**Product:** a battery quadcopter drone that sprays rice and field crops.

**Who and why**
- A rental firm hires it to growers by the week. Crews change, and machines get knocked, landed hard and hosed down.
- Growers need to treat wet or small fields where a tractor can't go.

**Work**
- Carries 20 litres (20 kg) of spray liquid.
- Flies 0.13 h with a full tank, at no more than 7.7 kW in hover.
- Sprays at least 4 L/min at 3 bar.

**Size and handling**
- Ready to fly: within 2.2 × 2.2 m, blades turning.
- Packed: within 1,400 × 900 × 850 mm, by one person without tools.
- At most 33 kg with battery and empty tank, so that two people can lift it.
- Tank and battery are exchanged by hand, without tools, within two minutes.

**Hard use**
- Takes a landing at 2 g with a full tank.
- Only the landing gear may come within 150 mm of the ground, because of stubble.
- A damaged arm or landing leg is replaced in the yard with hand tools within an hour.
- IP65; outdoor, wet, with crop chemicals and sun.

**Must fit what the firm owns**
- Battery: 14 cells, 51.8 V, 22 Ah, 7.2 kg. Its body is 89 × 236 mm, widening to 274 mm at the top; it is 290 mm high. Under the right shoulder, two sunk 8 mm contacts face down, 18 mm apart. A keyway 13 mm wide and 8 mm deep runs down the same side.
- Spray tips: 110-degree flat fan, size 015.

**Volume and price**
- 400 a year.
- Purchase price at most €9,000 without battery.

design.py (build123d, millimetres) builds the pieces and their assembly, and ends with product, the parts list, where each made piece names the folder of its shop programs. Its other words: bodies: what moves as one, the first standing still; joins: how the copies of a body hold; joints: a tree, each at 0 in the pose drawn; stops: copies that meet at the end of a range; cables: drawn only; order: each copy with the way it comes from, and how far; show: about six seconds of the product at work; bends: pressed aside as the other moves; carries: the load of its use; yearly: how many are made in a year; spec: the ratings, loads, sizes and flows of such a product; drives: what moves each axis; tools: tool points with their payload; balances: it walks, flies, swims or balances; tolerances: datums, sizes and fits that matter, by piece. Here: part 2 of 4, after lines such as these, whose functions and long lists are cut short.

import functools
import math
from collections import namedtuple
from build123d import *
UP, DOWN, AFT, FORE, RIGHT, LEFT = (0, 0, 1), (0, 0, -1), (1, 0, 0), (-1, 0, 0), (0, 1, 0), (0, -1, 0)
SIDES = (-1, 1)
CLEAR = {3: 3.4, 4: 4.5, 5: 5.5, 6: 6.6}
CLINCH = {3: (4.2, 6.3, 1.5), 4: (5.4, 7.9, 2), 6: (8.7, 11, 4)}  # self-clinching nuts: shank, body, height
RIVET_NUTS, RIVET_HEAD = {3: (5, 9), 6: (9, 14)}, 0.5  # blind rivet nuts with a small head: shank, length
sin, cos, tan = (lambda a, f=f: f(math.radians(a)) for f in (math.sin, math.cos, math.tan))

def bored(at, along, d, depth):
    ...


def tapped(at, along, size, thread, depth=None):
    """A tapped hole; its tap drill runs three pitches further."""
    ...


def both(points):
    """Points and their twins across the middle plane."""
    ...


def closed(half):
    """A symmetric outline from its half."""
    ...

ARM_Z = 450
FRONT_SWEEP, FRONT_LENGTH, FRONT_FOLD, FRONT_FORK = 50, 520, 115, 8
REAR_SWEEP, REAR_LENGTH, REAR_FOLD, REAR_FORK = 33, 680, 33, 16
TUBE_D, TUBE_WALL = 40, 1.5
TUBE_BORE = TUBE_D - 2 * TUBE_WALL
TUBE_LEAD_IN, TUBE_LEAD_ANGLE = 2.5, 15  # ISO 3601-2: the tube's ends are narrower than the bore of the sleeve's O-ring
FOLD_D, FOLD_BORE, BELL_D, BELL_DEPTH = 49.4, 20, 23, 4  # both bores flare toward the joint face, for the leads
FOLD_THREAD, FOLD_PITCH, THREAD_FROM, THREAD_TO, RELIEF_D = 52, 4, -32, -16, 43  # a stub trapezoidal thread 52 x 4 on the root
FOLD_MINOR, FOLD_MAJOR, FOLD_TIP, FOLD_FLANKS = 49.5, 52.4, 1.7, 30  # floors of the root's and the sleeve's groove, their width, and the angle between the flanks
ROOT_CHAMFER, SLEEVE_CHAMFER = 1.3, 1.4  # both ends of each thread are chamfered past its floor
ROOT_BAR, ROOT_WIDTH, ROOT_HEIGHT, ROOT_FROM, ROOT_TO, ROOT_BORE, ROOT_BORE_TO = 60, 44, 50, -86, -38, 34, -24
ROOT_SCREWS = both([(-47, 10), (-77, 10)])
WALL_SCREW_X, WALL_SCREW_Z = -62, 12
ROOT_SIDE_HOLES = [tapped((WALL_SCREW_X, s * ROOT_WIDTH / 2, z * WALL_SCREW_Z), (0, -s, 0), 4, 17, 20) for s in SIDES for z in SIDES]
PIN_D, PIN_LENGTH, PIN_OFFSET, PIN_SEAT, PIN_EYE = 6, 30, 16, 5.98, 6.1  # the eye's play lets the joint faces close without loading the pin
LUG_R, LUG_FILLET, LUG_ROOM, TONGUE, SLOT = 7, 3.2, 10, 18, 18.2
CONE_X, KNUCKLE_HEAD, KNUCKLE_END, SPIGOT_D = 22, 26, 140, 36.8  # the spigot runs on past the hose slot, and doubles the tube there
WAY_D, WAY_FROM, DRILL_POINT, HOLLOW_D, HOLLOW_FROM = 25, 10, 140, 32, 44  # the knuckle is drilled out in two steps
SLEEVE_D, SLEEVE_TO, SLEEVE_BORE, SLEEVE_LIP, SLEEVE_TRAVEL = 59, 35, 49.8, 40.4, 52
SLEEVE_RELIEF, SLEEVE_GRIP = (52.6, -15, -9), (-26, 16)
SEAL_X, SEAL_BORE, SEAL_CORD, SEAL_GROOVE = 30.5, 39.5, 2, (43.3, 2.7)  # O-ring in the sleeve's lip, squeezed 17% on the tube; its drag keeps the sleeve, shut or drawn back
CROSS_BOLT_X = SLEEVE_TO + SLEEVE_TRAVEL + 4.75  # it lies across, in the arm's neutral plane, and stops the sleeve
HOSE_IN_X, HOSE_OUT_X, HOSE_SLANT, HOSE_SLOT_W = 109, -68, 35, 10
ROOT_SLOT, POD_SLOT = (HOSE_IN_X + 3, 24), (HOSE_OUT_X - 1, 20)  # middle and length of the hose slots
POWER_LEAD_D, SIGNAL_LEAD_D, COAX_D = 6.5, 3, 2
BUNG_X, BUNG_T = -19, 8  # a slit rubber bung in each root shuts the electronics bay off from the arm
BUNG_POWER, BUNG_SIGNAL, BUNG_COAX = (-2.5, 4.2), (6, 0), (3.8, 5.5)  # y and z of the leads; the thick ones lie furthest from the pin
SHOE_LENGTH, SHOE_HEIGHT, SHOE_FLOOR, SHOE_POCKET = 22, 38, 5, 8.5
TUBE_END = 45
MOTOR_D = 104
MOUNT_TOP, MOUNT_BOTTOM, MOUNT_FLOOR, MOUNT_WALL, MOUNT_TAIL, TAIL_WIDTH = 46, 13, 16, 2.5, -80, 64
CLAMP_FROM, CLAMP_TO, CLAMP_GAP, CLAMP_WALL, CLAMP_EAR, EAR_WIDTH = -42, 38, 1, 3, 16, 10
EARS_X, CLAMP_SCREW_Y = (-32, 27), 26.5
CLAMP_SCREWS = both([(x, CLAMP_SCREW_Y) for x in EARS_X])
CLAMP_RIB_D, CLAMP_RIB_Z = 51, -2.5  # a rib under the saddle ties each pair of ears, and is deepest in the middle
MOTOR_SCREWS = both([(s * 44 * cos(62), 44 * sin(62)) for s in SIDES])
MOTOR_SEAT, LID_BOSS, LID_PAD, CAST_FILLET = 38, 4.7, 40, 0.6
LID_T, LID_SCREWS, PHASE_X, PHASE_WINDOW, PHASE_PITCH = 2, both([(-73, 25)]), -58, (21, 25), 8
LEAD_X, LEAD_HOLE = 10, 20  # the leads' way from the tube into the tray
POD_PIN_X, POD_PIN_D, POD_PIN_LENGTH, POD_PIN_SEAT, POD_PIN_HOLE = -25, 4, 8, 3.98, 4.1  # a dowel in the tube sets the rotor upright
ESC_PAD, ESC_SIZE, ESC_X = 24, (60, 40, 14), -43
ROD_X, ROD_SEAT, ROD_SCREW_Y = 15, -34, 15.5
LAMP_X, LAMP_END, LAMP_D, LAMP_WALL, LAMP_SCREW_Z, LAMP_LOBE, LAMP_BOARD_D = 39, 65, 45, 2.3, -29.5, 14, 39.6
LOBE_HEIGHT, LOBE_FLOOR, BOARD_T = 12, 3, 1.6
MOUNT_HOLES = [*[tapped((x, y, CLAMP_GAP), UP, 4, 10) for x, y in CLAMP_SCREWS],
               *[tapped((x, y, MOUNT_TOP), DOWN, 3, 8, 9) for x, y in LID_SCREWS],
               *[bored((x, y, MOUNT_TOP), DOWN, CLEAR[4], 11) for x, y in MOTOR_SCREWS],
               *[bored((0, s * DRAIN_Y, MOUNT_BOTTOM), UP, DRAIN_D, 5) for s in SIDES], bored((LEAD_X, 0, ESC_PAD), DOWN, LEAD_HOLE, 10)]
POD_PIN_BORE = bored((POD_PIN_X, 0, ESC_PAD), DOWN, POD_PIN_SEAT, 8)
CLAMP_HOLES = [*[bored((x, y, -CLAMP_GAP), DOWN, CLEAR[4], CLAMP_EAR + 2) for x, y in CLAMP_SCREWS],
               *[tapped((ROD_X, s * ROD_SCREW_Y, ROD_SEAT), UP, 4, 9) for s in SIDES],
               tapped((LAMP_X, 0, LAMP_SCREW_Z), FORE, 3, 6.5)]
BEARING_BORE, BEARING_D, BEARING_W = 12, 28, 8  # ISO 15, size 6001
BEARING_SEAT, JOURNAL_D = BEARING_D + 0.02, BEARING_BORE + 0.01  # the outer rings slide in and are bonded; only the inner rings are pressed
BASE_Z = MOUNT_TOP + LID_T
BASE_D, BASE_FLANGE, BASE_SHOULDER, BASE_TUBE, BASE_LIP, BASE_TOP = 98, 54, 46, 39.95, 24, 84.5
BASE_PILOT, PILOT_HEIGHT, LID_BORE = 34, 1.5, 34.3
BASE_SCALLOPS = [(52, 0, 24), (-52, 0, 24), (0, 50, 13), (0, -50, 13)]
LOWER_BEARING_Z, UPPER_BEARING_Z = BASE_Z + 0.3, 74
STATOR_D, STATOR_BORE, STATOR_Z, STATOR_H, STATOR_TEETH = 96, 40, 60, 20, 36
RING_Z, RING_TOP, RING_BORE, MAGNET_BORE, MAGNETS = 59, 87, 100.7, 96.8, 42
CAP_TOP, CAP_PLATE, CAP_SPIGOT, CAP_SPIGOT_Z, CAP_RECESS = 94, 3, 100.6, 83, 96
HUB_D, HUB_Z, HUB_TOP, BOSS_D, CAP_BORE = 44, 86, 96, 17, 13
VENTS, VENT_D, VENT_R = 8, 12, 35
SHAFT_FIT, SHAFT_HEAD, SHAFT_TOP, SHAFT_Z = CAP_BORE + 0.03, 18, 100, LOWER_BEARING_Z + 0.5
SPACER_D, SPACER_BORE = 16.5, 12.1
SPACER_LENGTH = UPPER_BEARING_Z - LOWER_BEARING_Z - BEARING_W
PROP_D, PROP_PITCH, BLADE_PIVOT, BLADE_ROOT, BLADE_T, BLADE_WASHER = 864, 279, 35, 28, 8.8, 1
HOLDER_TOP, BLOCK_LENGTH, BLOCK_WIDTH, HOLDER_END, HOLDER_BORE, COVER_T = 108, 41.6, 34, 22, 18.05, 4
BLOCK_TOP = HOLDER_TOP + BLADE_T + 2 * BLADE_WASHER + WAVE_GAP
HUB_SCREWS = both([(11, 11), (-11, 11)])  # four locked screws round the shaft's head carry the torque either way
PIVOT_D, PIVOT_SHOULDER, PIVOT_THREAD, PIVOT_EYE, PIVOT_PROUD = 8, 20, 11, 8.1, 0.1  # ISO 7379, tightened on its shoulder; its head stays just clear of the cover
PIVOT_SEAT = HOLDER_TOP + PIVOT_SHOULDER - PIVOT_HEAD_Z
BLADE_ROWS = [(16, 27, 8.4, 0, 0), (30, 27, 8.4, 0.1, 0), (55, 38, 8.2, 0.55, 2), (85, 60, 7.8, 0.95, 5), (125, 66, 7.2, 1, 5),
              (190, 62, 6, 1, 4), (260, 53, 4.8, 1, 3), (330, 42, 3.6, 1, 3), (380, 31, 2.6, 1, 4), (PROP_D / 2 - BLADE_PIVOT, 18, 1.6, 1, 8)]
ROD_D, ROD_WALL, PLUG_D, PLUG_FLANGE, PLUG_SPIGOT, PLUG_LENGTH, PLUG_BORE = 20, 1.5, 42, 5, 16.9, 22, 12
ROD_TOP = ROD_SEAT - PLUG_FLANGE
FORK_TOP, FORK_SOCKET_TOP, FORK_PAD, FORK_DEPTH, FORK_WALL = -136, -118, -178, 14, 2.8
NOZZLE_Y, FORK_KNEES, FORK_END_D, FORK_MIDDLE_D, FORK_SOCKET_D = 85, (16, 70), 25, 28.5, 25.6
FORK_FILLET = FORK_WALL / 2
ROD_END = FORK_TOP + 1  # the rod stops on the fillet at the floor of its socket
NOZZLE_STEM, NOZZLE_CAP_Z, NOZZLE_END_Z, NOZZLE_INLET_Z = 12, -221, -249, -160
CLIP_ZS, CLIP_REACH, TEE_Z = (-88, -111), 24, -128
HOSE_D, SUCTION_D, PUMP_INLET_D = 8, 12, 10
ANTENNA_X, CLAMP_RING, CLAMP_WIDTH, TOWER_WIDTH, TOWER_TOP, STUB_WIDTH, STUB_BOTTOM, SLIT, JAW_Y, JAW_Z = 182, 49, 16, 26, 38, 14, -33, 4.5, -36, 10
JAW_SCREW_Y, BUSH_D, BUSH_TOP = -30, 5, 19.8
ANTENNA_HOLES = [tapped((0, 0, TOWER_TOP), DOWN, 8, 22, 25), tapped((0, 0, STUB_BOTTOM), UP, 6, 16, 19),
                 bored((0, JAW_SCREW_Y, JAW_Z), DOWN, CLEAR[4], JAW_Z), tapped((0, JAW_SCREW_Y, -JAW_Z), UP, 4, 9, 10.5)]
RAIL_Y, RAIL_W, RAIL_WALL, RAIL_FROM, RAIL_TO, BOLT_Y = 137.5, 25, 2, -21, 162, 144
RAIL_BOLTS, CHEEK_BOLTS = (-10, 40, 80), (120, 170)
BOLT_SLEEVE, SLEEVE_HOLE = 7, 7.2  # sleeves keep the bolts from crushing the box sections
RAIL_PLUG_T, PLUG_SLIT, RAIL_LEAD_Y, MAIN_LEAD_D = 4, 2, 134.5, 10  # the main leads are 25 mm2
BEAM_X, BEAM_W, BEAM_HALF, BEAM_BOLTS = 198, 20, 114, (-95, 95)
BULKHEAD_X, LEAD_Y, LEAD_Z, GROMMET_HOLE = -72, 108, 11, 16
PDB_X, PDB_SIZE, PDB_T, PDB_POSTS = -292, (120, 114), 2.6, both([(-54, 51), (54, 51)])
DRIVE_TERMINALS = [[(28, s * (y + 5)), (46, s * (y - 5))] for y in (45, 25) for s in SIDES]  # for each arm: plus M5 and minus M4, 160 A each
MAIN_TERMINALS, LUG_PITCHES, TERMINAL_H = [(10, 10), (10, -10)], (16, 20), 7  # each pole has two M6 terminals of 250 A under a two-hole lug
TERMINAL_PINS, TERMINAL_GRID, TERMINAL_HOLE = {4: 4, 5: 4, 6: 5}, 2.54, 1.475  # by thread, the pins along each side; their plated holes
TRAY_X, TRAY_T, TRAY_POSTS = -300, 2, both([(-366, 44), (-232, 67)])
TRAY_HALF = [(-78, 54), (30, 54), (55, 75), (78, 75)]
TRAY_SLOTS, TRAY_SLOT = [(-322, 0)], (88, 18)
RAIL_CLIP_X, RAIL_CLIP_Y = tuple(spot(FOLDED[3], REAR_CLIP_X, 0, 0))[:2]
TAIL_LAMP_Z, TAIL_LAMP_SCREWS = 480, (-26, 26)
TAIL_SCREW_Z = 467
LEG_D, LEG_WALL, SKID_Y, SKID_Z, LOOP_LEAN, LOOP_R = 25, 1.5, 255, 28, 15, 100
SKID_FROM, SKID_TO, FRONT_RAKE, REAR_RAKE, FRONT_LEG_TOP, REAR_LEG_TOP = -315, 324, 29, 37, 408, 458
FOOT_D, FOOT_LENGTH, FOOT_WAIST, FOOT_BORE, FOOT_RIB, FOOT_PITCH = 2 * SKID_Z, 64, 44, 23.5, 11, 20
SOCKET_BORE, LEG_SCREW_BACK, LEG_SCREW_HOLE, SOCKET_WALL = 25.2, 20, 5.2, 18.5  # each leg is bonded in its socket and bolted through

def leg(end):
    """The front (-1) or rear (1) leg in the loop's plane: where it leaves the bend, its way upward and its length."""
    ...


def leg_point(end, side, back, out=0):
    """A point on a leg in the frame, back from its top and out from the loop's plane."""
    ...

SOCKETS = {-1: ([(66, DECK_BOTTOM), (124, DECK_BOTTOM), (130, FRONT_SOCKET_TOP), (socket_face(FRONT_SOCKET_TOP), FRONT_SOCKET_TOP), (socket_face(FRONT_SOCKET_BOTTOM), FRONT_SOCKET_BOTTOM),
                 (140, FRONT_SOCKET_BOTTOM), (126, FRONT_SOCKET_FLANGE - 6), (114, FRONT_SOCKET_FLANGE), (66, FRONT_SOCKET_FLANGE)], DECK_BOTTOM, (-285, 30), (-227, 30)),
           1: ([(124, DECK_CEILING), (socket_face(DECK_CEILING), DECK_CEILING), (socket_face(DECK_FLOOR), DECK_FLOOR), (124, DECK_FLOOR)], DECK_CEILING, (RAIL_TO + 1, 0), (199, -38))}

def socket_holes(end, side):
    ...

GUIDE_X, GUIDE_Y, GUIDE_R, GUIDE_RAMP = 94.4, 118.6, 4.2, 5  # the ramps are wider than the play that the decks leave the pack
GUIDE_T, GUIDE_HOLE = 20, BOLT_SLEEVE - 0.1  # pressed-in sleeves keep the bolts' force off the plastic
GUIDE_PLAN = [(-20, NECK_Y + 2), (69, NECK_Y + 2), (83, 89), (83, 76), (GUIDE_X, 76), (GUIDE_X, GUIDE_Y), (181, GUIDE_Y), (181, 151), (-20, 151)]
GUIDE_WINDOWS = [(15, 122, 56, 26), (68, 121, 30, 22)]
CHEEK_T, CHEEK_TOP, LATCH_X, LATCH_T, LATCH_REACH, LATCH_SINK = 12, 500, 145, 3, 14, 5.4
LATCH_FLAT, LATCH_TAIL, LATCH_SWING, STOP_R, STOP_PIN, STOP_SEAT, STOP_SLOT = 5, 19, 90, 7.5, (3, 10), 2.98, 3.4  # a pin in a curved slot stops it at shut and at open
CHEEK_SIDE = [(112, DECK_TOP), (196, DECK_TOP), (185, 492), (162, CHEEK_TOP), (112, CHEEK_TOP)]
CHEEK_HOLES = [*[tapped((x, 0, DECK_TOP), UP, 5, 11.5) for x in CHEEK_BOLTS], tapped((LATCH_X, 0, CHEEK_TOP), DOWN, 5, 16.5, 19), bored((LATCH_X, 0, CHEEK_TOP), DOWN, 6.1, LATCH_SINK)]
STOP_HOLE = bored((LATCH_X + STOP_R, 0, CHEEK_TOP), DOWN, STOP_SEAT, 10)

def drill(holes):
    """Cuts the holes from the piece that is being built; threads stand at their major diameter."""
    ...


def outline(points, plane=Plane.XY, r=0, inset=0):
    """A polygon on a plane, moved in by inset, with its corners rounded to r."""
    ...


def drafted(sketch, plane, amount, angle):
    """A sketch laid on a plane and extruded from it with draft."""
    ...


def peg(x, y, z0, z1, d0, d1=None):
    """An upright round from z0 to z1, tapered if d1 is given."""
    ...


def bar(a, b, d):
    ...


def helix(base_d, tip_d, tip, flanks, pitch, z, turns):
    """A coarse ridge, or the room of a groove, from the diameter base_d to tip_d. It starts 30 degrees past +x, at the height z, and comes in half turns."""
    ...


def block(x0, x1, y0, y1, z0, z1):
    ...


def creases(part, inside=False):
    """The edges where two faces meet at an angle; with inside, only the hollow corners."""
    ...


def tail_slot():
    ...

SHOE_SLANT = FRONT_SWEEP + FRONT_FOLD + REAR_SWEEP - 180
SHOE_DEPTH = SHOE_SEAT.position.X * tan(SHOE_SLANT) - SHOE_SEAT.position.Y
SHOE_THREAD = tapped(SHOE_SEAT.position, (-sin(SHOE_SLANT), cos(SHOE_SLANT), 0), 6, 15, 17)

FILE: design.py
SHOE_HOLES = [bored((0, -SHOE_FLOOR, s * WALL_SCREW_Z), RIGHT, CLEAR[4], SHOE_FLOOR + 1) for s in SIDES]


def make_clip_shoe():
    half = SHOE_LENGTH / 2
    with BuildPart() as shoe:
        extrude(outline([(-half, 0), *[(x, x * tan(SHOE_SLANT) - SHOE_DEPTH) for x in (-half, half)], (half, 0)]), amount=SHOE_HEIGHT / 2, both=True)
        drill([*[bored(Vector(h.at) - Vector(0, 20, 0), RIGHT, SHOE_POCKET, 20) for h in SHOE_HOLES], *SHOE_HOLES, SHOE_THREAD])
    return shoe.part


def box_beam(start, end, width, holes):
    with BuildPart() as beam:
        with BuildSketch(Plane.YZ.offset(start)):
            RectangleRounded(width, ROOT_HEIGHT, 1)
            Rectangle(width - 2 * RAIL_WALL, ROOT_HEIGHT - 2 * RAIL_WALL, mode=Mode.SUBTRACT)
        extrude(amount=end - start)
        drill(holes)
    return beam.part


def rail_holes(side):
    return [*[bored((x, side * (BOLT_Y - RAIL_Y), ROOT_HEIGHT / 2), DOWN, SLEEVE_HOLE, ROOT_HEIGHT + 3) for x in (*RAIL_BOLTS, CHEEK_BOLTS[0])],
            bored((RAIL_CLIP_X, side * RAIL_W / 2, 0), (0, -side, 0), RIVET_NUTS[6][0], 6)]


BEAM_HOLES = [*[bored((y, 0, ROOT_HEIGHT / 2), DOWN, SLEEVE_HOLE, ROOT_HEIGHT + 3) for y in BEAM_BOLTS],
              *[bored((y, -BEAM_W / 2, TAIL_SCREW_Z - ARM_Z), RIGHT, RIVET_NUTS[3][0], 5) for y in TAIL_LAMP_SCREWS], bored((0, -BEAM_W / 2, TAIL_SCREW_Z - ARM_Z), RIGHT, 6, 5)]


def make_left_rail():
    return box_beam(RAIL_FROM, RAIL_TO, RAIL_W, rail_holes(-1))


def make_right_rail():
    with BuildPart() as rail:
        add(box_beam(RAIL_FROM, RAIL_TO, RAIL_W, rail_holes(1)))
        extrude(Pos(0, -RAIL_Y, 0) * tail_slot(), amount=ROOT_HEIGHT, mode=Mode.SUBTRACT)
    return rail.part


def make_rear_beam():
    return box_beam(-BEAM_HALF, BEAM_HALF, BEAM_W, BEAM_HOLES)


def make_rail_plug():
    """Pressed into the right rail's end: slit, it closes round the main leads and keeps them off the edge."""
    with BuildPart() as plug:
        with BuildSketch():
            RectangleRounded(RAIL_W - 2 * RAIL_WALL + 0.8, ROOT_HEIGHT - 2 * RAIL_WALL + 0.8, 1)
            with Locations(*[(RAIL_LEAD_Y - RAIL_Y, s * LEAD_Z) for s in SIDES]):
                Circle(MAIN_LEAD_D / 2, mode=Mode.SUBTRACT)
                Rectangle(RAIL_W, PLUG_SLIT, align=(Align.MAX, Align.CENTER), mode=Mode.SUBTRACT)
        extrude(amount=RAIL_PLUG_T)
    return plug.part


def guide_corner(inset, z):
    """The pack's corner of the bay at a height, moved in by inset."""
    return outline([(GUIDE_X, GUIDE_Y), (GUIDE_X, 40), (220, 40), (220, GUIDE_Y)], Plane.XY.offset(z), r=GUIDE_R - inset, inset=inset)


def make_bay_guide():
    """Under each rail: it steadies the tank's neck and the battery. It has a ramp on both faces, as it serves either side."""
    with BuildPart() as guide:
        with BuildSketch():
            add(outline(GUIDE_PLAN, r=GUIDE_R))
            for x, y, length, width in GUIDE_WINDOWS:
                with Locations((x, y)):
                    RectangleRounded(length, width, 6, mode=Mode.SUBTRACT)
            with Locations(*[(x, BOLT_Y) for x in (*RAIL_BOLTS, *CHEEK_BOLTS)]):
                Circle(GUIDE_HOLE / 2, mode=Mode.SUBTRACT)
        extrude(amount=GUIDE_T)
        for face, way in ((0, 1), (GUIDE_T, -1)):
            loft([guide_corner(1, face + way * (GUIDE_RAMP + 1)), guide_corner(-GUIDE_RAMP - 1, face - way)], ruled=True, mode=Mode.SUBTRACT)
    return guide.part


def make_battery_cheek():
    with BuildPart() as cheek:
        extrude(outline(CHEEK_SIDE, Plane.XZ, r=2), amount=CHEEK_T / 2, both=True)
        drill([*CHEEK_HOLES, STOP_HOLE])
    return cheek.part


def make_battery_latch():
    """A turn button: shut, its nose (+x) lies over the battery's ledge; open, its flat (-y) faces the pack."""
    with BuildPart() as latch:
        with BuildSketch() as plan:
            Circle(LATCH_REACH)
            split(bisect_by=Plane.XZ.offset(LATCH_FLAT), keep=Keep.BOTTOM)
            with Locations((-LATCH_TAIL / 2, 0)):
                Rectangle(LATCH_TAIL, 2 * LATCH_FLAT)
            fillet([v for v in plan.vertices() if v.Y > 1 or v.X > 5 or v.X < 1 - LATCH_TAIL], 3)
            Circle(3.15, mode=Mode.SUBTRACT)
            spare = math.degrees((STOP_SLOT - STOP_PIN[0]) / 2 / STOP_R)
            SlotArc(Edge.make_circle(STOP_R, start_angle=spare, end_angle=LATCH_SWING - spare), STOP_SLOT, mode=Mode.SUBTRACT)
        extrude(amount=LATCH_T)
    return latch.part


def make_avionics_tray():
    with BuildPart() as tray:
        with BuildSketch():
            add(outline(closed(TRAY_HALF), r=8))
            with Locations(*[(x - TRAY_X, y) for x, y in TRAY_POSTS]):
                Circle(CLEAR[3] / 2, mode=Mode.SUBTRACT)
            with Locations(*[(x - TRAY_X, y) for x, y in TRAY_SLOTS]):
                SlotOverall(*TRAY_SLOT, rotation=90, mode=Mode.SUBTRACT)
        extrude(amount=TRAY_T)
    return tray.part


def board(shape, holes=(), thickness=BOARD_T):
    with BuildPart() as bare:
        with BuildSketch():
            add(shape)
            for x, y in holes:
                with Locations((x, y)):
                    Circle(1.6, mode=Mode.SUBTRACT)
        extrude(amount=thickness)
    return bare.part


MAIN_PLACES = [[(x - n * pitch, y) for n in (0, 1)] for (x, y), pitch in zip(MAIN_TERMINALS, LUG_PITCHES)]


def make_power_board():
    with BuildPart() as bare:
        add(board(outline(closed([(-PDB_SIZE[0] / 2, PDB_SIZE[1] / 2), (PDB_SIZE[0] / 2, PDB_SIZE[1] / 2)]), r=4), PDB_POSTS, PDB_T))
        with BuildSketch():
            for pins, places in ((TERMINAL_PINS[6], sum(MAIN_PLACES, [])), (TERMINAL_PINS[5], sum(DRIVE_TERMINALS, []))):
                with Locations(*places), GridLocations(TERMINAL_GRID, TERMINAL_GRID, pins, pins):
                    Circle(TERMINAL_HOLE / 2)
        extrude(amount=PDB_T, mode=Mode.SUBTRACT)
    return bare.part


def make_lamp_board():
    return board(Face(Wire.make_circle(LAMP_BOARD_D / 2)))


# ---- Landing gear
LEG_HOLES = [bored(start + way * (length - LEG_SCREW_BACK) - Vector(0, LEG_D / 2, 0), RIGHT, LEG_SCREW_HOLE, LEG_D + 1) for start, way, length in (leg(-1), leg(1))]


def make_landing_loop():
    (a, a_way, a_length), (b, b_way, b_length) = leg(-1), leg(1)
    with BuildPart() as loop:
        with BuildLine() as path:
            Line(a + a_way * a_length, a)
            TangentArc(a, (SKID_FROM, 0, 0), tangent=-a_way)
            Line((SKID_FROM, 0, 0), (SKID_TO, 0, 0))
            TangentArc((SKID_TO, 0, 0), b, tangent=AFT)
            Line(b, b + b_way * b_length)
        with BuildSketch(Plane(a + a_way * a_length, x_dir=RIGHT, z_dir=-a_way)):
            Circle(LEG_D / 2)
            Circle(LEG_D / 2 - LEG_WALL, mode=Mode.SUBTRACT)
        sweep(path=path.line)
        drill(LEG_HOLES)
    return loop.part


def make_foot():
    with BuildPart() as foot:
        with BuildSketch() as half:
            with Locations((0, FOOT_BORE / 2)):
                Trapezoid(FOOT_LENGTH, (FOOT_WAIST - FOOT_BORE) / 2, 78, align=(Align.CENTER, Align.MIN))
                with GridLocations(FOOT_PITCH, 0, 3, 1):
                    Trapezoid(FOOT_RIB + 6, (FOOT_D - FOOT_BORE) / 2, 80, align=(Align.CENTER, Align.MIN))
            fillet(half.vertices().group_by(Axis.Y)[-1], 3)
        revolve(axis=Axis.X)
    return foot.part


def leg_socket(end, side):
    """A length of profile with slanted ends, bored along the leg."""
    section, top, *ends = SOCKETS[end]
    with BuildPart() as socket:
        extrude(outline([(side * y, z) for y, z in section], Plane.YZ), amount=400, both=True)
        for (x, slope), keep in zip(ends, (Keep.TOP, Keep.BOTTOM)):
            split(bisect_by=Plane((x, 0, top), z_dir=(1, 0, -tan(slope))), keep=keep)
        add(bar(leg_point(end, side, 0), leg_point(end, side, 90), SOCKET_BORE), mode=Mode.SUBTRACT)
        drill(socket_holes(end, side))
    return socket.part


def make_front_left_socket():
    return leg_socket(-1, -1)


def make_front_right_socket():
    return leg_socket(-1, 1)


def make_rear_left_socket():
    return leg_socket(1, -1)


def make_rear_right_socket():
    return leg_socket(1, 1)


# ---- Arm fold
def turned(profile, axis=Axis.Z):
    """A solid of revolution from (radius, height) points."""
    with BuildPart() as part:
        points = profile if axis == Axis.Z else [(h, r) for r, h in profile]
        revolve(outline(points, Plane.XZ), axis=axis)
    return part.part


def fold_face(way, lug):
    """Seen from above, what stays of the root (way -1) or the knuckle (1): the joint face, the lug or the room for the other's lug, and the slope that ends the fold."""
    far, reach = 14, KNUCKLE_END + 10
    with BuildSketch() as plan:
        add(outline([(0, -40), (0, PIN_OFFSET), (way * far * tan(FRONT_FOLD / 2), PIN_OFFSET + far), (way * far * tan(FRONT_FOLD / 2), 40), (way * reach, 40), (way * reach, -40)]))
        with Locations((0, PIN_OFFSET)):
            Circle(LUG_R if lug else LUG_ROOM, mode=Mode.ADD if lug else Mode.SUBTRACT)
        if lug:
            fillet([v for v in plan.vertices() if abs(math.dist((v.X, v.Y), (0, PIN_OFFSET)) - LUG_R) < 0.01 and v.X * way > -0.01 and abs(v.Y - PIN_OFFSET) > 0.01], LUG_FILLET)
    return plan.sketch


ROOT_OUTSIDE = [(ROOT_BAR / 2, ROOT_FROM), (ROOT_BAR / 2, ROOT_TO), (RELIEF_D / 2, ROOT_TO), (RELIEF_D / 2, THREAD_FROM), (FOLD_THREAD / 2 - ROOT_CHAMFER, THREAD_FROM),
                (FOLD_THREAD / 2, THREAD_FROM + ROOT_CHAMFER), (FOLD_THREAD / 2, THREAD_TO - ROOT_CHAMFER), (FOLD_D / 2, THREAD_TO), (FOLD_D / 2, LUG_R)]
ROOT_INSIDE = [(ROOT_BORE / 2, ROOT_FROM), (ROOT_BORE / 2, ROOT_BORE_TO), (FOLD_BORE / 2, ROOT_BORE_TO + 4), (FOLD_BORE / 2, -BELL_DEPTH), (BELL_D / 2, 0), (BELL_D / 2, LUG_R)]
ROOT_GROOVE_X = THREAD_FROM - 2
SLEEVE_GROOVE_X = ROOT_GROOVE_X - FOLD_PITCH / 2
ROOT_DECK_HOLES = [tapped((x, y, s * ROOT_HEIGHT / 2), (0, 0, -s), 5, 17, 20) for x, y in ROOT_SCREWS for s in SIDES]


def make_fold_root():
    """A block between the decks; the lock sleeve slides over its nose and screws onto its thread."""
    with BuildPart() as root:
        add(turned([*ROOT_OUTSIDE, *ROOT_INSIDE[::-1]], Axis.X))
        for groove in helix(FOLD_THREAD, FOLD_MINOR, FOLD_TIP, FOLD_FLANKS, FOLD_PITCH, ROOT_GROOVE_X, 5):
            add(Plane.YZ * groove, mode=Mode.SUBTRACT)
        extrude(fold_face(-1, True), amount=40, both=True, mode=Mode.INTERSECT)
        for s in SIDES:
            add(block(ROOT_FROM - 1, ROOT_TO + 0.5, *sorted((s * ROOT_WIDTH / 2, s * 40)), -40, 40), mode=Mode.SUBTRACT)
            add(block(ROOT_FROM - 1, ROOT_TO + 0.5, -40, 40, *sorted((s * ROOT_HEIGHT / 2, s * 40))), mode=Mode.SUBTRACT)
        add(block(-LUG_ROOM, 20, 0, 40, -SLOT / 2, SLOT / 2), mode=Mode.SUBTRACT)
        add(peg(0, PIN_OFFSET, -30, 30, PIN_SEAT), mode=Mode.SUBTRACT)
        drill([*ROOT_DECK_HOLES, *ROOT_SIDE_HOLES])
    return root.part


cone_x = lambda d: CONE_X + (FOLD_D - d) / 2
KNUCKLE_OUTSIDE = [(FOLD_D / 2, -LUG_R), (FOLD_D / 2, CONE_X), (FOLD_D / 2 + CONE_X - KNUCKLE_HEAD, KNUCKLE_HEAD), (SPIGOT_D / 2, KNUCKLE_HEAD), (SPIGOT_D / 2, KNUCKLE_END - 1), (SPIGOT_D / 2 - 1, KNUCKLE_END)]
KNUCKLE_INSIDE = [(BELL_D / 2, -LUG_R), (BELL_D / 2, 0), (FOLD_BORE / 2, BELL_DEPTH), (FOLD_BORE / 2, WAY_FROM - (WAY_D - FOLD_BORE) / 2 / tan(DRILL_POINT / 2)), (WAY_D / 2, WAY_FROM),
                  (WAY_D / 2, HOLLOW_FROM), (HOLLOW_D / 2, HOLLOW_FROM), (HOLLOW_D / 2, KNUCKLE_END)]
cross_hole = lambda x, d: bored((x, d / 2, 0), LEFT, 5.2, d + 3)


def hose_slot(x, length):
    with BuildSketch() as slot:
        with Locations((x, 0)):
            SlotOverall(length, HOSE_SLOT_W)
    return slot.sketch


def make_fold_knuckle():
    """Bonded and bolted into the arm's tube; the sleeve pulls on its cone. It is slotted above and below, as it serves either side."""
    with BuildPart() as knuckle:
        add(turned([*KNUCKLE_OUTSIDE, *KNUCKLE_INSIDE[::-1]], Axis.X))
        with BuildPart(mode=Mode.INTERSECT):
            extrude(fold_face(1, False), amount=40, both=True)
            extrude(fold_face(1, True), amount=TONGUE / 2, both=True)
        add(peg(0, PIN_OFFSET, -30, 30, PIN_EYE), mode=Mode.SUBTRACT)
        extrude(hose_slot(*ROOT_SLOT), amount=SPIGOT_D, both=True, mode=Mode.SUBTRACT)
        drill([cross_hole(CROSS_BOLT_X, SPIGOT_D)])
    return knuckle.part


SLEEVE_OUTSIDE = [(SLEEVE_D / 2 - 0.5, THREAD_FROM), (SLEEVE_D / 2, THREAD_FROM + 0.5), (SLEEVE_D / 2, SLEEVE_GRIP[1] + 3), (SLEEVE_D / 2 - 4, SLEEVE_TO - 1), (SLEEVE_D / 2 - 5, SLEEVE_TO)]
SLEEVE_MOUTH = [(SLEEVE_BORE / 2 + SLEEVE_CHAMFER, THREAD_FROM), (SLEEVE_BORE / 2, THREAD_FROM + SLEEVE_CHAMFER)]
SLEEVE_CONE = [(d / 2, cone_x(d)) for d in (SLEEVE_BORE, SLEEVE_LIP)]


def make_lock_sleeve():
    """It rides on the arm and screws onto the root; its cone draws the knuckle in, and clamps the joint faces together."""
    (relief, start, end), (floor, wide) = SLEEVE_RELIEF, SEAL_GROOVE
    inside = [*SLEEVE_MOUTH, (SLEEVE_BORE / 2, start - SLEEVE_CHAMFER), (relief / 2, start), (relief / 2, end), (SLEEVE_BORE / 2, end), *SLEEVE_CONE,
              (SLEEVE_LIP / 2, SEAL_X - wide / 2), (floor / 2, SEAL_X - wide / 2), (floor / 2, SEAL_X + wide / 2), (SLEEVE_LIP / 2, SEAL_X + wide / 2), (SLEEVE_LIP / 2, SLEEVE_TO)]
    with BuildPart() as sleeve:
        add(turned([*SLEEVE_OUTSIDE, *inside[::-1]], Axis.X))
        for groove in helix(SLEEVE_BORE, FOLD_MAJOR, FOLD_TIP, FOLD_FLANKS, FOLD_PITCH, SLEEVE_GROOVE_X, 6):
            add(Plane.YZ * groove, mode=Mode.SUBTRACT)
    return sleeve.part

def arm_holes(length):
    """From the joint face: the cross bolt, the pod's dowel, the leads' way to the pod, and on the long arms the antenna leads."""
    r = TUBE_D / 2
    return [cross_hole(CROSS_BOLT_X, TUBE_D), bored((length + POD_PIN_X, 0, r), DOWN, POD_PIN_HOLE, 4), bored((length + LEAD_X, 0, r), DOWN, LEAD_HOLE, 9),
            *[bored((ANTENNA_X, 0, r), DOWN, BUSH_D, TUBE_D + 3)] * (length == REAR_LENGTH)]


def hose_slots(length):
    """The hose slants in through the tube's underside near the root, and out again at the pod."""
    return [ROOT_SLOT, (length + POD_SLOT[0], POD_SLOT[1])]


def tube_lead_in(end, out):
    """The cone on a tube's end that points along out (1 or -1), from its tip to the full diameter."""
    return [(TUBE_D / 2 - TUBE_LEAD_IN * tan(TUBE_LEAD_ANGLE), end), (TUBE_D / 2, end - out * TUBE_LEAD_IN)]


def arm_tube(length):
    tip = length + TUBE_END
    with BuildPart() as tube:
        add(turned([(TUBE_BORE / 2, KNUCKLE_HEAD), *tube_lead_in(KNUCKLE_HEAD, -1), *tube_lead_in(tip, 1)[::-1], (TUBE_BORE / 2, tip)], Axis.X))
        for slot in hose_slots(length):
            extrude(hose_slot(*slot), amount=-TUBE_D, mode=Mode.SUBTRACT)
        drill(arm_holes(length))
    return tube.part


def make_front_arm():
    return arm_tube(FRONT_LENGTH)


def make_rear_arm():
    return arm_tube(REAR_LENGTH)


def antenna_clamp_face():
    with BuildSketch() as face:
        Circle(CLAMP_RING / 2)
        Rectangle(TOWER_WIDTH, TOWER_TOP, align=(Align.CENTER, Align.MIN))
        Rectangle(STUB_WIDTH, -STUB_BOTTOM, align=(Align.CENTER, Align.MAX))
        Rectangle(-JAW_Y, 2 * JAW_Z, align=(Align.MAX, Align.CENTER))
        on_ring = lambda v: abs(math.hypot(v.X, v.Y) - CLAMP_RING / 2) < 0.01
        fillet([v for v in face.vertices() if not on_ring(v)], 2)
        fillet([v for v in face.vertices() if on_ring(v) and abs(v.Y) > 0.01], 3.2)
        Circle(TUBE_D / 2, mode=Mode.SUBTRACT)
        Rectangle(50, SLIT, align=(Align.MAX, Align.CENTER), mode=Mode.SUBTRACT)
    return face.sketch


def make_antenna_clamp():
    with BuildPart() as clamp:
        extrude(Plane.YZ * antenna_clamp_face(), amount=CLAMP_WIDTH / 2, both=True)
        drill(ANTENNA_HOLES)
    return clamp.part


# ---- Drive pod
def mount_plan(inset=0):
    with BuildSketch() as plan:
        Circle(MOTOR_D / 2 - inset)
        with Locations((MOUNT_TAIL + inset, 0)):
            RectangleRounded(70, TAIL_WIDTH - 2 * inset, 8 - inset, align=(Align.MIN, Align.CENTER))
        fillet([v for v in plan.vertices() if abs(abs(v.Y) - TAIL_WIDTH / 2 + inset) < 0.01 and v.X > -MOTOR_D / 2], 8 + inset)
    return plan.sketch


downward = lambda z: Plane((0, 0, z), x_dir=AFT, z_dir=DOWN)
clamp_plan = lambda half: outline(closed([(CLAMP_FROM, half), (CLAMP_TO, half)]), r=2)


def tube_way(grow):
    """The tube and, beyond the clamp, the lamp."""
    r, lamp = TUBE_D / 2 + grow, LAMP_D / 2 + 0.8 + grow
    return turned([(0, -100), (r, -100), (r, CLAMP_TO - 4 - grow / 2), (lamp, CLAMP_TO - 0.7 - grow / 2), (lamp, 100), (0, 100)], Axis.X)


def wall_boss(x, y, toward, d):
    """A boss in the tray that runs into the wall."""
    with BuildSketch() as plan:
        with Locations(Pos(x, y) * Rot(0, 0, toward) * Pos(6, 0)):
            SlotCenterToCenter(12, d)
    return drafted(plan.sketch, Plane.XY.offset(MOUNT_FLOOR - 1), MOUNT_TOP - MOUNT_FLOOR + 2, 2)


@functools.cache
def mount_casting():
    """A tray for the speed controller, on the upper half of the tube clamp."""
    with BuildPart() as room:
        add(drafted(mount_plan(MOUNT_WALL), downward(MOUNT_TOP), MOUNT_TOP - MOUNT_FLOOR, 2))
        add(tube_way(CLAMP_WALL), mode=Mode.SUBTRACT)
        add(drafted(outline(closed([(ESC_X - 28, 9.5), (ESC_X + 28, 9.5)]), r=3), Plane.XY.offset(MOUNT_FLOOR), ESC_PAD - MOUNT_FLOOR, 5), mode=Mode.SUBTRACT)
        for x, y in MOTOR_SCREWS:
            add(wall_boss(x, y, math.degrees(math.atan2(y, x)), 15), mode=Mode.SUBTRACT)
        for x, y in LID_SCREWS:
            add(drafted(outline([(x + dx, y + math.copysign(1, y) * dy) for dx, dy in ((-20, -LID_BOSS), (LID_BOSS, -LID_BOSS), (LID_BOSS, 20), (-20, 20))], r=4.5), Plane.XY.offset(MOUNT_FLOOR - 1), MOUNT_TOP - MOUNT_FLOOR + 2, 2), mode=Mode.SUBTRACT)
        for x, y in CLAMP_SCREWS:
            add(peg(x, y, MOUNT_FLOOR - 1, MOUNT_FLOOR + 2, 8, 7), mode=Mode.SUBTRACT)
    with BuildPart() as mount:
        add(drafted(mount_plan(), downward(MOUNT_TOP), MOUNT_TOP - MOUNT_BOTTOM, 1.5))
        with BuildPart():
            add(drafted(clamp_plan(TUBE_D / 2 + CLAMP_WALL + 0.7), downward(MOUNT_BOTTOM + 1), MOUNT_BOTTOM + 1 - CLAMP_GAP, 2))
            for x, y in CLAMP_SCREWS:
                add(peg(x, y, MOUNT_BOTTOM + 1, CLAMP_GAP, 9.4, 8.4))
        add(room.part, mode=Mode.SUBTRACT)
        add(tube_way(0), mode=Mode.SUBTRACT)
        for x, y in MOTOR_SCREWS:
            add(peg(x, y, MOUNT_BOTTOM - 1, MOTOR_SEAT, 10.2, 8.4), mode=Mode.SUBTRACT)
        for x, y in LID_SCREWS:
            add(peg(x, y, MOUNT_BOTTOM - 1, LID_PAD, 6, 4.6), mode=Mode.SUBTRACT)
        fillet(creases(mount.part, inside=True), CAST_FILLET)
    return mount.part


def make_motor_mount():
    with BuildPart() as mount:
        add(mount_casting())
        drill([*MOUNT_HOLES, POD_PIN_BORE])
    return mount.part


def clamp_yoke():
    """Two ears and the rib between them."""
    reach, seat = CLAMP_SCREW_Y + EAR_WIDTH / 2, -CLAMP_GAP - CLAMP_EAR
    with BuildPart() as yoke:
        with BuildSketch(Plane.YZ) as side:
            Rectangle(4 * reach, -2 * seat)
            with Locations((0, CLAMP_RIB_Z)):
                Circle(CLAMP_RIB_D / 2)
            fillet([v for v in side.vertices() if abs(v.X) < reach and v.Y < 0], 2.5)
        extrude(amount=EAR_WIDTH, both=True)
        add(drafted(outline(closed([(s * EAR_WIDTH / 2, reach) for s in SIDES]), r=4.5), downward(-CLAMP_GAP), 30, 1.5), mode=Mode.INTERSECT)
    return yoke.part


@functools.cache
def clamp_casting():
    """The lower half of the tube clamp, with posts for the spray rod and a keel for the lamp's screw."""
    r = TUBE_D / 2
    with BuildPart() as cap:
        add(turned([(0, CLAMP_FROM - 1), (r + CLAMP_WALL, CLAMP_FROM - 1), (r + CLAMP_WALL, CLAMP_TO + 1), (0, CLAMP_TO + 1)], Axis.X))
        add(drafted(clamp_plan(r + 8), downward(-CLAMP_GAP), 30, 1.5), mode=Mode.INTERSECT)
        with Locations(*[(x, 0) for x in EARS_X]):
            add(clamp_yoke())
        for s in SIDES:
            add(peg(ROD_X, s * ROD_SCREW_Y, -8, ROD_SEAT, 8.6, 7))
        add(drafted(outline(closed([(-8, 2), (CLAMP_TO - 6, 2)]), r=1.5), downward(-r - 1), -ROD_SEAT - r - 1, 2))
        add(drafted(outline(closed([(LAMP_X - 21, 3.8), (LAMP_X, 3.8)]), r=1.5), downward(2 - r), -ROD_SEAT - r + 2, 1.5))
        fillet([edge for edge in creases(cap.part, inside=True) if edge.center().X < LAMP_X - 3], 1)
        add(bar((CLAMP_FROM - 5, 0, 0), (CLAMP_TO + 5, 0, 0), TUBE_D), mode=Mode.SUBTRACT)
    return cap.part


def make_clamp_cap():
    with BuildPart() as cap:
        add(clamp_casting())
        drill(CLAMP_HOLES)
    return cap.part


def make_mount_lid():
    with BuildPart() as lid:
        with BuildSketch():
            add(mount_plan())
            Circle(LID_BORE / 2, mode=Mode.SUBTRACT)
            with Locations(*MOTOR_SCREWS):
                Circle(CLEAR[4] / 2, mode=Mode.SUBTRACT)
            with Locations(*LID_SCREWS):
                Circle(CLEAR[3] / 2, mode=Mode.SUBTRACT)
            with Locations((PHASE_X, 0)):
                RectangleRounded(*PHASE_WINDOW, 4, mode=Mode.SUBTRACT)
        extrude(amount=LID_T)
    return lid.part


BASE_OUTSIDE = [(BASE_D / 2, BASE_Z), (BASE_D / 2, BASE_FLANGE), (BASE_SHOULDER / 2, BASE_FLANGE), (BASE_SHOULDER / 2, STATOR_Z), (BASE_TUBE / 2, STATOR_Z), (BASE_TUBE / 2, BASE_TOP - 1), (BASE_TUBE / 2 - 1, BASE_TOP)]
PILOT_Z = BASE_Z - PILOT_HEIGHT
BASE_SPIGOT = [(BASE_PILOT / 2 - 0.5, PILOT_Z), (BASE_PILOT / 2, PILOT_Z + 0.5), (BASE_PILOT / 2, BASE_Z)]
BASE_INSIDE = [(BEARING_SEAT / 2 + 0.5, PILOT_Z), (BEARING_SEAT / 2, PILOT_Z + 0.5), (BEARING_SEAT / 2, UPPER_BEARING_Z + BEARING_W), (BASE_LIP / 2, UPPER_BEARING_Z + BEARING_W), (BASE_LIP / 2, BASE_TOP)]
BASE_HOLES = [tapped((x, y, BASE_Z), UP, 4, 8, 9) for x, y in MOTOR_SCREWS]


def make_motor_base():
    with BuildPart() as base:
        add(turned([*BASE_SPIGOT, *BASE_OUTSIDE, *BASE_INSIDE[::-1]]))
        for x, y, r in BASE_SCALLOPS:
            add(peg(x, y, BASE_Z - 1, BASE_FLANGE + 1, 2 * r), mode=Mode.SUBTRACT)
        drill(BASE_HOLES)
    return base.part


CAP_BOSS_Z = UPPER_BEARING_Z + BEARING_W
CAP_UPPER = [(MOTOR_D / 2, CAP_TOP - 1.5), (MOTOR_D / 2 - 1.5, CAP_TOP), (HUB_D / 2 + 2, CAP_TOP), (HUB_D / 2, HUB_TOP)]
CAP_HOLES = [tapped((x, y, HUB_Z), UP, 4, 12, 13) for x, y in HUB_SCREWS]
VENT_PLACES = [(VENT_R * cos(a), VENT_R * sin(a)) for a in range(0, 360, 360 // VENTS)]


def make_rotor_cap():
    with BuildPart() as cap:
        add(turned([(CAP_BORE / 2, CAP_BOSS_Z), (BOSS_D / 2, CAP_BOSS_Z), (BOSS_D / 2, HUB_Z), (HUB_D / 2, HUB_Z), (HUB_D / 2, CAP_TOP - CAP_PLATE), (CAP_RECESS / 2, CAP_TOP - CAP_PLATE),
                    (CAP_RECESS / 2, CAP_SPIGOT_Z), (CAP_SPIGOT / 2 - 0.5, CAP_SPIGOT_Z), (CAP_SPIGOT / 2, CAP_SPIGOT_Z + 0.5), (CAP_SPIGOT / 2, RING_TOP), (MOTOR_D / 2, RING_TOP), *CAP_UPPER,
                    (CAP_BORE / 2 + 0.5, HUB_TOP), (CAP_BORE / 2, HUB_TOP - 0.5)]))
        for x, y in VENT_PLACES:
            add(peg(x, y, HUB_Z, HUB_TOP, VENT_D), mode=Mode.SUBTRACT)
        drill(CAP_HOLES)
    return cap.part


SHAFT_OUTSIDE = [(JOURNAL_D / 2 - 0.5, SHAFT_Z), (JOURNAL_D / 2, SHAFT_Z + 0.5), (JOURNAL_D / 2, CAP_BOSS_Z + 1), (SHAFT_FIT / 2, CAP_BOSS_Z + 2), (SHAFT_FIT / 2, HUB_TOP),
                 (SHAFT_HEAD / 2 - 0.02, HUB_TOP), (SHAFT_HEAD / 2 - 0.02, SHAFT_TOP - 0.5), (SHAFT_HEAD / 2 - 0.5, SHAFT_TOP)]
SHAFT_HOLE = tapped((0, 0, SHAFT_Z), UP, 5, 10)


def make_motor_shaft():
    with BuildPart() as shaft:
        add(turned([(0, SHAFT_Z), *SHAFT_OUTSIDE, (0, SHAFT_TOP)]))
        drill([SHAFT_HOLE])
    return shaft.part


def make_bearing_spacer():
    return turned([(SPACER_BORE / 2, 0), (SPACER_D / 2, 0), (SPACER_D / 2, SPACER_LENGTH), (SPACER_BORE / 2, SPACER_LENGTH)])


def hub_plan():
    with BuildSketch() as plan:
        SlotCenterToCenter(2 * BLADE_PIVOT, HOLDER_END)
        RectangleRounded(BLOCK_LENGTH, BLOCK_WIDTH, 3)
        fillet([v for v in plan.vertices() if abs(abs(v.X) - BLOCK_LENGTH / 2) < 0.01 and abs(abs(v.Y) - HOLDER_END / 2) < 0.01], 2.9)
    return plan.sketch


HOLDER_HOLES = [*[bored((x, y, BLOCK_TOP), DOWN, CLEAR[4], BLOCK_TOP - HUB_TOP + 2) for x, y in HUB_SCREWS], *[tapped((s * BLADE_PIVOT, 0, HOLDER_TOP), DOWN, 6, 14.5, 16) for s in SIDES]]
COVER_HOLES = [bored((s * BLADE_PIVOT, 0, COVER_T), DOWN, PIVOT_EYE, COVER_T + 3) for s in SIDES]


def make_blade_holder():
    with BuildPart() as holder:
        extrude(Plane.XY.offset(HUB_TOP) * hub_plan(), amount=HOLDER_TOP - HUB_TOP)
        with BuildSketch(Plane.XY.offset(HOLDER_TOP)):
            RectangleRounded(BLOCK_LENGTH, BLOCK_WIDTH, 3)
        extrude(amount=BLOCK_TOP - HOLDER_TOP)
        add(peg(0, 0, HUB_TOP - 1, BLOCK_TOP + 1, HOLDER_BORE), mode=Mode.SUBTRACT)
        for s in SIDES:
            add(peg(s * BLADE_PIVOT, 0, HOLDER_TOP - PIVOT_SEAT, HOLDER_TOP + 1, PIVOT_D), mode=Mode.SUBTRACT)
        drill(HOLDER_HOLES)
    return holder.part


def make_hub_cover():
    with BuildPart() as cover:
        with BuildSketch():
            add(hub_plan())
            with Locations(*HUB_SCREWS):
                Circle(CLEAR[4] / 2, mode=Mode.SUBTRACT)
            Circle(7, mode=Mode.SUBTRACT)
        extrude(amount=COVER_T)
        drill(COVER_HOLES)
    return cover.part


def lens_body(wall=0):
    """Along z from the rim; with wall, the room for the tube's end, the board and its lamps."""
    seat, top, r = TUBE_END + BOARD_T - LAMP_X + 0.1, LAMP_END - LAMP_X, LAMP_D / 2
    steps = [(TUBE_D / 2 + 0.2, 0), (TUBE_D / 2 + 0.08, seat), (r - 1.5 - wall, seat)] if wall else [(r, 0), (r - 0.2, seat + 1), (r - 1.5, seat + 3.5)]
    with BuildPart() as body:
        with BuildSketch(Plane.XZ) as half:
            add(outline([(0, 0), *steps, (r - 2.2 - wall, top - wall), (0, top - wall)]))
            fillet(half.vertices().group_by(Axis.Y)[-1].sort_by(Axis.X)[-1], 12 - wall)
        revolve(axis=Axis.Z)
    return body.part


def make_lamp_lens():
    """Along z from the rim; the lobe toward -y takes its screw."""
    with BuildPart() as lens:
        add(lens_body())
        with BuildSketch() as lobe:
            with Locations((0, LAMP_SCREW_Z + 6)):
                SlotCenterToCenter(12, LAMP_LOBE, rotation=90)
        add(drafted(lobe.sketch, Plane.XY, LOBE_HEIGHT, 1.5))
        add(lens_body(LAMP_WALL), mode=Mode.SUBTRACT)
        with BuildSketch() as trough:
            with Locations((0, -LAMP_SCREW_Z - 6)):
                SlotCenterToCenter(12, LAMP_LOBE - 2 * LAMP_WALL, rotation=90)
        add(drafted(trough.sketch, downward(LOBE_HEIGHT), LOBE_HEIGHT - LOBE_FLOOR, 2) - lens_body(), mode=Mode.SUBTRACT)
        fillet(creases(lens.part, inside=True), CAST_FILLET)
        add(peg(0, LAMP_SCREW_Z, 4, -1, CLEAR[3] + 0.2, CLEAR[3]), mode=Mode.SUBTRACT)
    return lens.part


# ---- Spray rod
PLUG_OUTSIDE = [(PLUG_D / 2, ROD_SEAT), (PLUG_D / 2, ROD_TOP), (PLUG_SPIGOT / 2, ROD_TOP), (PLUG_SPIGOT / 2, ROD_TOP - PLUG_LENGTH + 1), (PLUG_SPIGOT / 2 - 1, ROD_TOP - PLUG_LENGTH)]
PLUG_HOLES = [bored((0, s * ROD_SCREW_Y, ROD_SEAT), DOWN, CLEAR[4], PLUG_FLANGE + 2) for s in SIDES]


def make_rod_plug():
    with BuildPart() as plug:
        add(turned([*PLUG_OUTSIDE, (PLUG_BORE / 2, ROD_TOP - PLUG_LENGTH), (PLUG_BORE / 2, ROD_SEAT)]))
        drill(PLUG_HOLES)
    return plug.part


def make_spray_rod():
    return turned([(ROD_D / 2, ROD_END), (ROD_D / 2, ROD_TOP), (ROD_D / 2 - ROD_WALL, ROD_TOP), (ROD_D / 2 - ROD_WALL, ROD_END)])


def under_fork(drop):
    """All that lies under the fork's back, lowered by drop."""
    near, far = FORK_KNEES
    shift = drop * math.tan(math.atan2(FORK_TOP - FORK_PAD, far - near) / 2)
    half = [(FORK_TOP - drop, near - shift), (FORK_PAD - drop, far - shift), (FORK_PAD - drop, 130), (FORK_PAD - 50, 130)]
    with BuildPart() as below:
        with BuildSketch(Plane.YZ) as side:
            add(outline([(y, z) for z, y in closed(half)]))
            fillet([v for v in side.vertices() if abs(v.X) < 100], 10)
        extrude(amount=40, both=True)
    return below.part


def fork_plan(inset):
    end, middle = FORK_END_D / 2 - inset, FORK_MIDDLE_D / 2 - inset
    return outline([(end, NOZZLE_Y + end), (-end, NOZZLE_Y + end), (-middle, 0), (-end, -NOZZLE_Y - end), (end, -NOZZLE_Y - end), (middle, 0)], r=end - 1)


def fork_room():
    with BuildPart() as room:
        add(drafted(fork_plan(FORK_WALL), Plane.XY.offset(FORK_PAD - FORK_DEPTH), 60, 1))
        add(under_fork(FORK_WALL), mode=Mode.INTERSECT)
        fillet([edge for edge in creases(room.part) if edge.center().Z > FORK_PAD - FORK_DEPTH + 1], FORK_FILLET)
    return room.part


def make_nozzle_fork():
    """A channel, open below, with a socket for the rod and an eye for each nozzle."""
    with BuildPart() as fork:
        add(under_fork(0))
        add(peg(0, 0, FORK_TOP - 1, FORK_SOCKET_TOP, FORK_SOCKET_D, FORK_SOCKET_D - 0.6))
        add(peg(0, 0, FORK_TOP, FORK_SOCKET_TOP + 1, ROD_D + 0.1, ROD_D + 0.45), mode=Mode.SUBTRACT)
        fillet(creases(fork.part, inside=True), FORK_FILLET)
        add(drafted(fork_plan(0), Plane.XY.offset(FORK_PAD - FORK_DEPTH), 80, 1), mode=Mode.INTERSECT)
        add(fork_room(), mode=Mode.SUBTRACT)
        add(under_fork(FORK_DEPTH), mode=Mode.SUBTRACT)
        for y, z, d in ((-NOZZLE_Y, FORK_PAD, NOZZLE_STEM + 0.4), (NOZZLE_Y, FORK_PAD, NOZZLE_STEM + 0.4), (0, FORK_TOP, 6)):
            add(peg(0, y, z + 0.5, z - FORK_WALL - 0.5, d + 0.2, d), mode=Mode.SUBTRACT)
    return fork.part


# ---- Bought parts
CAP_HEADS = {3: (5.5, 3, 2.5), 4: (7, 4, 3), 5: (8.5, 5, 4)}
BUTTON_HEADS = {3: (5.7, 1.65, 2), 4: (7.6, 2.2, 2.5), 5: (9.5, 2.75, 3), 6: (10.5, 3.3, 4)}


def hexagon(across, z0, z1):
    with BuildPart() as prism:
        with BuildSketch(Plane.XY.offset(z0)):
            RegularPolygon(across / 2, 6, major_radius=False)
        extrude(amount=z1 - z0)
    return prism.part


def socket_screw(profile, key, top):
    with BuildPart() as screw:
        add(turned(profile))
        add(hexagon(key, 0.45 * top, top + 1), mode=Mode.SUBTRACT)
    return screw.part


@functools.cache
def make_cap_screw(d, length):
    head, high, key = CAP_HEADS[d]
    return socket_screw([(0, -length), (0.38 * d, -length), (d / 2, 0.12 * d - length), (d / 2, 0), (head / 2, 0), (head / 2, 0.9 * high), (0.45 * head, high), (0, high)], key, high)


@functools.cache
def make_button_screw(d, length):
    head, high, key = BUTTON_HEADS[d]
    return socket_screw([(0, -length), (0.38 * d, -length), (d / 2, 0.12 * d - length), (d / 2, 0), (head / 2, 0), (head / 2, 0.15 * high), (0.45 * head, 0.4 * high), (0.2 * head, high), (0, high)], key, high)


def make_shoulder_screw(d, shoulder, thread, reach, head, high):
    return socket_screw([(0, -shoulder - reach), (thread / 2, -shoulder - reach), (thread / 2, -shoulder), (d / 2, -shoulder), (d / 2, 0), (head / 2, 0), (head / 2, high - 0.5), (head / 2 - 0.5, high), (0, high)], d / 2, high)


def make_ring(bore, d, high):
    return turned([(bore / 2, 0), (d / 2, 0), (d / 2, high), (bore / 2, high)])


def make_o_ring(bore, cord):
    with BuildPart() as ring:
        Torus((bore + cord) / 2, cord / 2)
    return ring.part


def solid_of(*parts, less=()):
    """The outside of a bought unit."""
    with BuildPart() as unit:
        for part in parts:
            add(part)
        for part in less:
            add(part, mode=Mode.SUBTRACT)
    return unit.part


def case(length, width, z0, z1, r, x=0, y=0, edge=0):
    with BuildPart() as box:
        with BuildSketch(Plane.XY.offset(z0)):
            with Locations((x, y)):
                RectangleRounded(length, width, r)
        extrude(amount=z1 - z0)
        if edge:
            chamfer(box.edges().group_by(Axis.Z)[-1], edge)
    return box.part


def make_locknut():
    return solid_of(hexagon(8, 0, 4.7), peg(0, 0, 4.7, 6.2, 7.5, 6.4), less=[peg(0, 0, -1, 7, 5)])


def make_clinch_nut(size):
    shank, body, high = CLINCH[size]
    return turned([(size / 2, -0.9), (shank / 2, -0.9), (shank / 2, 0), (body / 2, 0), (body / 2, high), (size / 2, high)])


def make_rivet_nut(size):
    shank, length = RIVET_NUTS[size]
    return turned([(size / 2, -length), (shank / 2, -length), (shank / 2, 0), (shank / 2 + 0.5, 0), (shank / 2 + 0.5, RIVET_HEAD), (size / 2, RIVET_HEAD)])


def make_nozzle_nut():
    return solid_of(hexagon(18, 0, 6), less=[peg(0, 0, -1, 7, NOZZLE_STEM)])


def make_pillar():
    return solid_of(hexagon(8, 0, ROOT_HEIGHT), less=[peg(0, 0, -1, 16, 5), peg(0, 0, ROOT_HEIGHT - 16, ROOT_HEIGHT + 1, 5)])


def make_dowel(d, length):
    return turned([(0, 0), (0.4 * d, 0), (d / 2, d / 10), (d / 2, length - d / 10), (0.4 * d, length), (0, length)])


def make_grommet(hole, panel, leads):
    """With a bore for each lead: x, y, diameter."""
    waist, lip, z = hole / 2 + 0.4, hole / 2 + 1.5, panel / 2
    return solid_of(turned([(0, -z - 1.5), (lip, -z - 1.5), (lip, -z), (waist, -z), (waist, z), (lip, z), (lip, z + 1.5), (0, z + 1.5)]), less=[peg(x, y, -5, 5, d) for x, y, d in leads])


def make_bung(antennas):
    leads = [(*BUNG_SIGNAL, SIGNAL_LEAD_D), *both([(*BUNG_POWER, POWER_LEAD_D), *[(*BUNG_COAX, COAX_D)] * antennas])]
    return solid_of(peg(0, 0, 0, BUNG_T, FOLD_BORE + 0.6), less=[peg(y, z, -1, BUNG_T + 1, d) for y, z, d in leads])


@functools.cache
def make_stator():
    with BuildPart() as stator:
        with BuildSketch(Plane.XY.offset(STATOR_Z)):
            Circle(33)
            with PolarLocations(40, STATOR_TEETH):
                Rectangle(15, 3)
            with PolarLocations(STATOR_D / 2 - 0.6, STATOR_TEETH):
                Rectangle(2, 6.4)
            Circle(STATOR_D / 2, mode=Mode.INTERSECT)
            Circle(STATOR_BORE / 2, mode=Mode.SUBTRACT)
            with PolarLocations(26.5, 9):
                Circle(4, mode=Mode.SUBTRACT)
        extrude(amount=STATOR_H)
    return stator.part


def make_winding():
    with BuildPart() as winding:
        revolve(outline([(34, STATOR_Z - 4), (45.5, STATOR_Z - 4), (45.5, STATOR_Z + STATOR_H + 4), (34, STATOR_Z + STATOR_H + 4)], Plane.XZ, r=3), axis=Axis.Z)
        add(make_stator(), mode=Mode.SUBTRACT)
    return winding.part


def make_magnet_ring():
    with BuildPart() as ring:
        add(turned([(RING_BORE / 2, RING_Z), (MOTOR_D / 2 - 0.8, RING_Z), (MOTOR_D / 2, RING_Z + 0.8), (MOTOR_D / 2, RING_TOP), (RING_BORE / 2, RING_TOP)]))
        with BuildSketch(Plane.XY.offset(STATOR_Z - 1)):
            with PolarLocations(MAGNET_BORE / 2 + 1.1, MAGNETS):
                Rectangle(2.2, 6)
        extrude(amount=STATOR_H + 2)
    return ring.part


def make_speed_controller():
    return case(*ESC_SIZE[:2], ESC_PAD, ESC_PAD + ESC_SIZE[2], 4, ESC_X, edge=1)


def blade_section(span, chord, thick, share, trail, hand):
    """A cambered section, set to the pitch of its radius; near the root it is a plain oval."""
    angle = share * math.degrees(math.atan(PROP_PITCH / (2 * math.pi * (span + BLADE_PIVOT))))
    points = []
    for turn in range(0, 360, 20):
        along = cos(turn) * chord / 2
        high = thick / 2 * sin(turn) * (1 + 0.55 * share * cos(turn)) + 0.035 * share * chord * sin(turn) ** 2
        points.append(Vector(span, hand * (along * cos(angle) - high * sin(angle) - trail), along * sin(angle) + high * cos(angle)))
    return Wire([Edge.make_spline(points, periodic=True, parameters=list(range(len(points) + 1)))])


def make_blade(hand):
    """Along x from its pivot; hand 1 turns anticlockwise, seen from above."""
    with BuildPart() as blade:
        add(Solid.make_loft([blade_section(*row, hand) for row in BLADE_ROWS]))
        with BuildSketch():
            Circle(BLADE_ROOT / 2)
            Rectangle(24, BLADE_ROOT, align=(Align.MIN, Align.CENTER))
            Circle(4.05, mode=Mode.SUBTRACT)
        extrude(amount=BLADE_T / 2, both=True)
    return blade.part


def make_nozzle_body():
    """With its anti-drip valve toward -x, and a push-in socket for 8 mm hose on top."""
    seat, valve = FORK_PAD - FORK_WALL, NOZZLE_CAP_Z + 15
    return solid_of(peg(0, 0, NOZZLE_CAP_Z - 12, seat, 17), peg(0, 0, seat, NOZZLE_INLET_Z, NOZZLE_STEM), bar((0, 0, valve), (-20, 0, valve), 16), bar((-17, 0, valve), (-30, 0, valve), 26),
                    bar((-30, 0, valve), (-40, 0, valve), 15), less=[peg(0, 0, NOZZLE_CAP_Z - 13, NOZZLE_INLET_Z, 5), peg(0, 0, NOZZLE_INLET_Z - 10, NOZZLE_INLET_Z + 1, HOSE_D + 0.2)])


def make_nozzle_cap():
    top = NOZZLE_CAP_Z
    return solid_of(peg(0, 0, top, top - 19, 28), peg(0, 0, top - 19, NOZZLE_END_Z + 4, 28, 19), case(36, 6, top - 20, top - 2, 2), peg(0, 0, NOZZLE_END_Z + 4, NOZZLE_END_Z, 11),
                    less=[peg(0, 0, top + 1, top - 12, 17), peg(0, 0, top, NOZZLE_END_Z + 2, 4), block(-0.6, 0.6, -6, 6, NOZZLE_END_Z - 1, NOZZLE_END_Z + 2.5)])


def make_hose_clip():
    """Two open rings: one for the rod, one for the hose."""
    return solid_of(peg(0, 0, -4, 4, ROD_D + 3.2), block(-CLIP_REACH, 0, -2.5, 2.5, -4, 4), peg(-CLIP_REACH, 0, -4, 4, HOSE_D + 3.2),
                    less=[peg(0, 0, -5, 5, ROD_D), peg(-CLIP_REACH, 0, -5, 5, HOSE_D), block(0, 20, -7.5, 7.5, -5, 5), block(-40, -CLIP_REACH, -3, 3, -5, 5)])


def make_hose_tee():
    """Three push-in sockets; the upper one stands on a neck for the clip."""
    return solid_of(bar((0, -15, 0), (0, 15, 0), 12), peg(0, 0, 0, 22, HOSE_D), peg(0, 0, 22, 34, 12),
                    less=[bar((0, -16, 0), (0, 16, 0), HOSE_D + 0.2), peg(0, 0, 0, 25, 5), peg(0, 0, 24, 35, HOSE_D + 0.2)])


def make_rtk_antenna():
    return turned([(1.5, -10), (4, -10), (4, 0), (14.5, 0), (14.5, 16), (11.5, 21), (10.5, 60), (8, 63), (0, 63), (0, -4), (1.5, -4)])


def make_whip_antenna():
    return turned([(1.5, -8), (3, -8), (3, 0), (5.5, 0), (5.5, 18), (4.2, 22), (3.8, 92), (2.5, 94), (0, 94), (0, -2), (1.5, -2)])
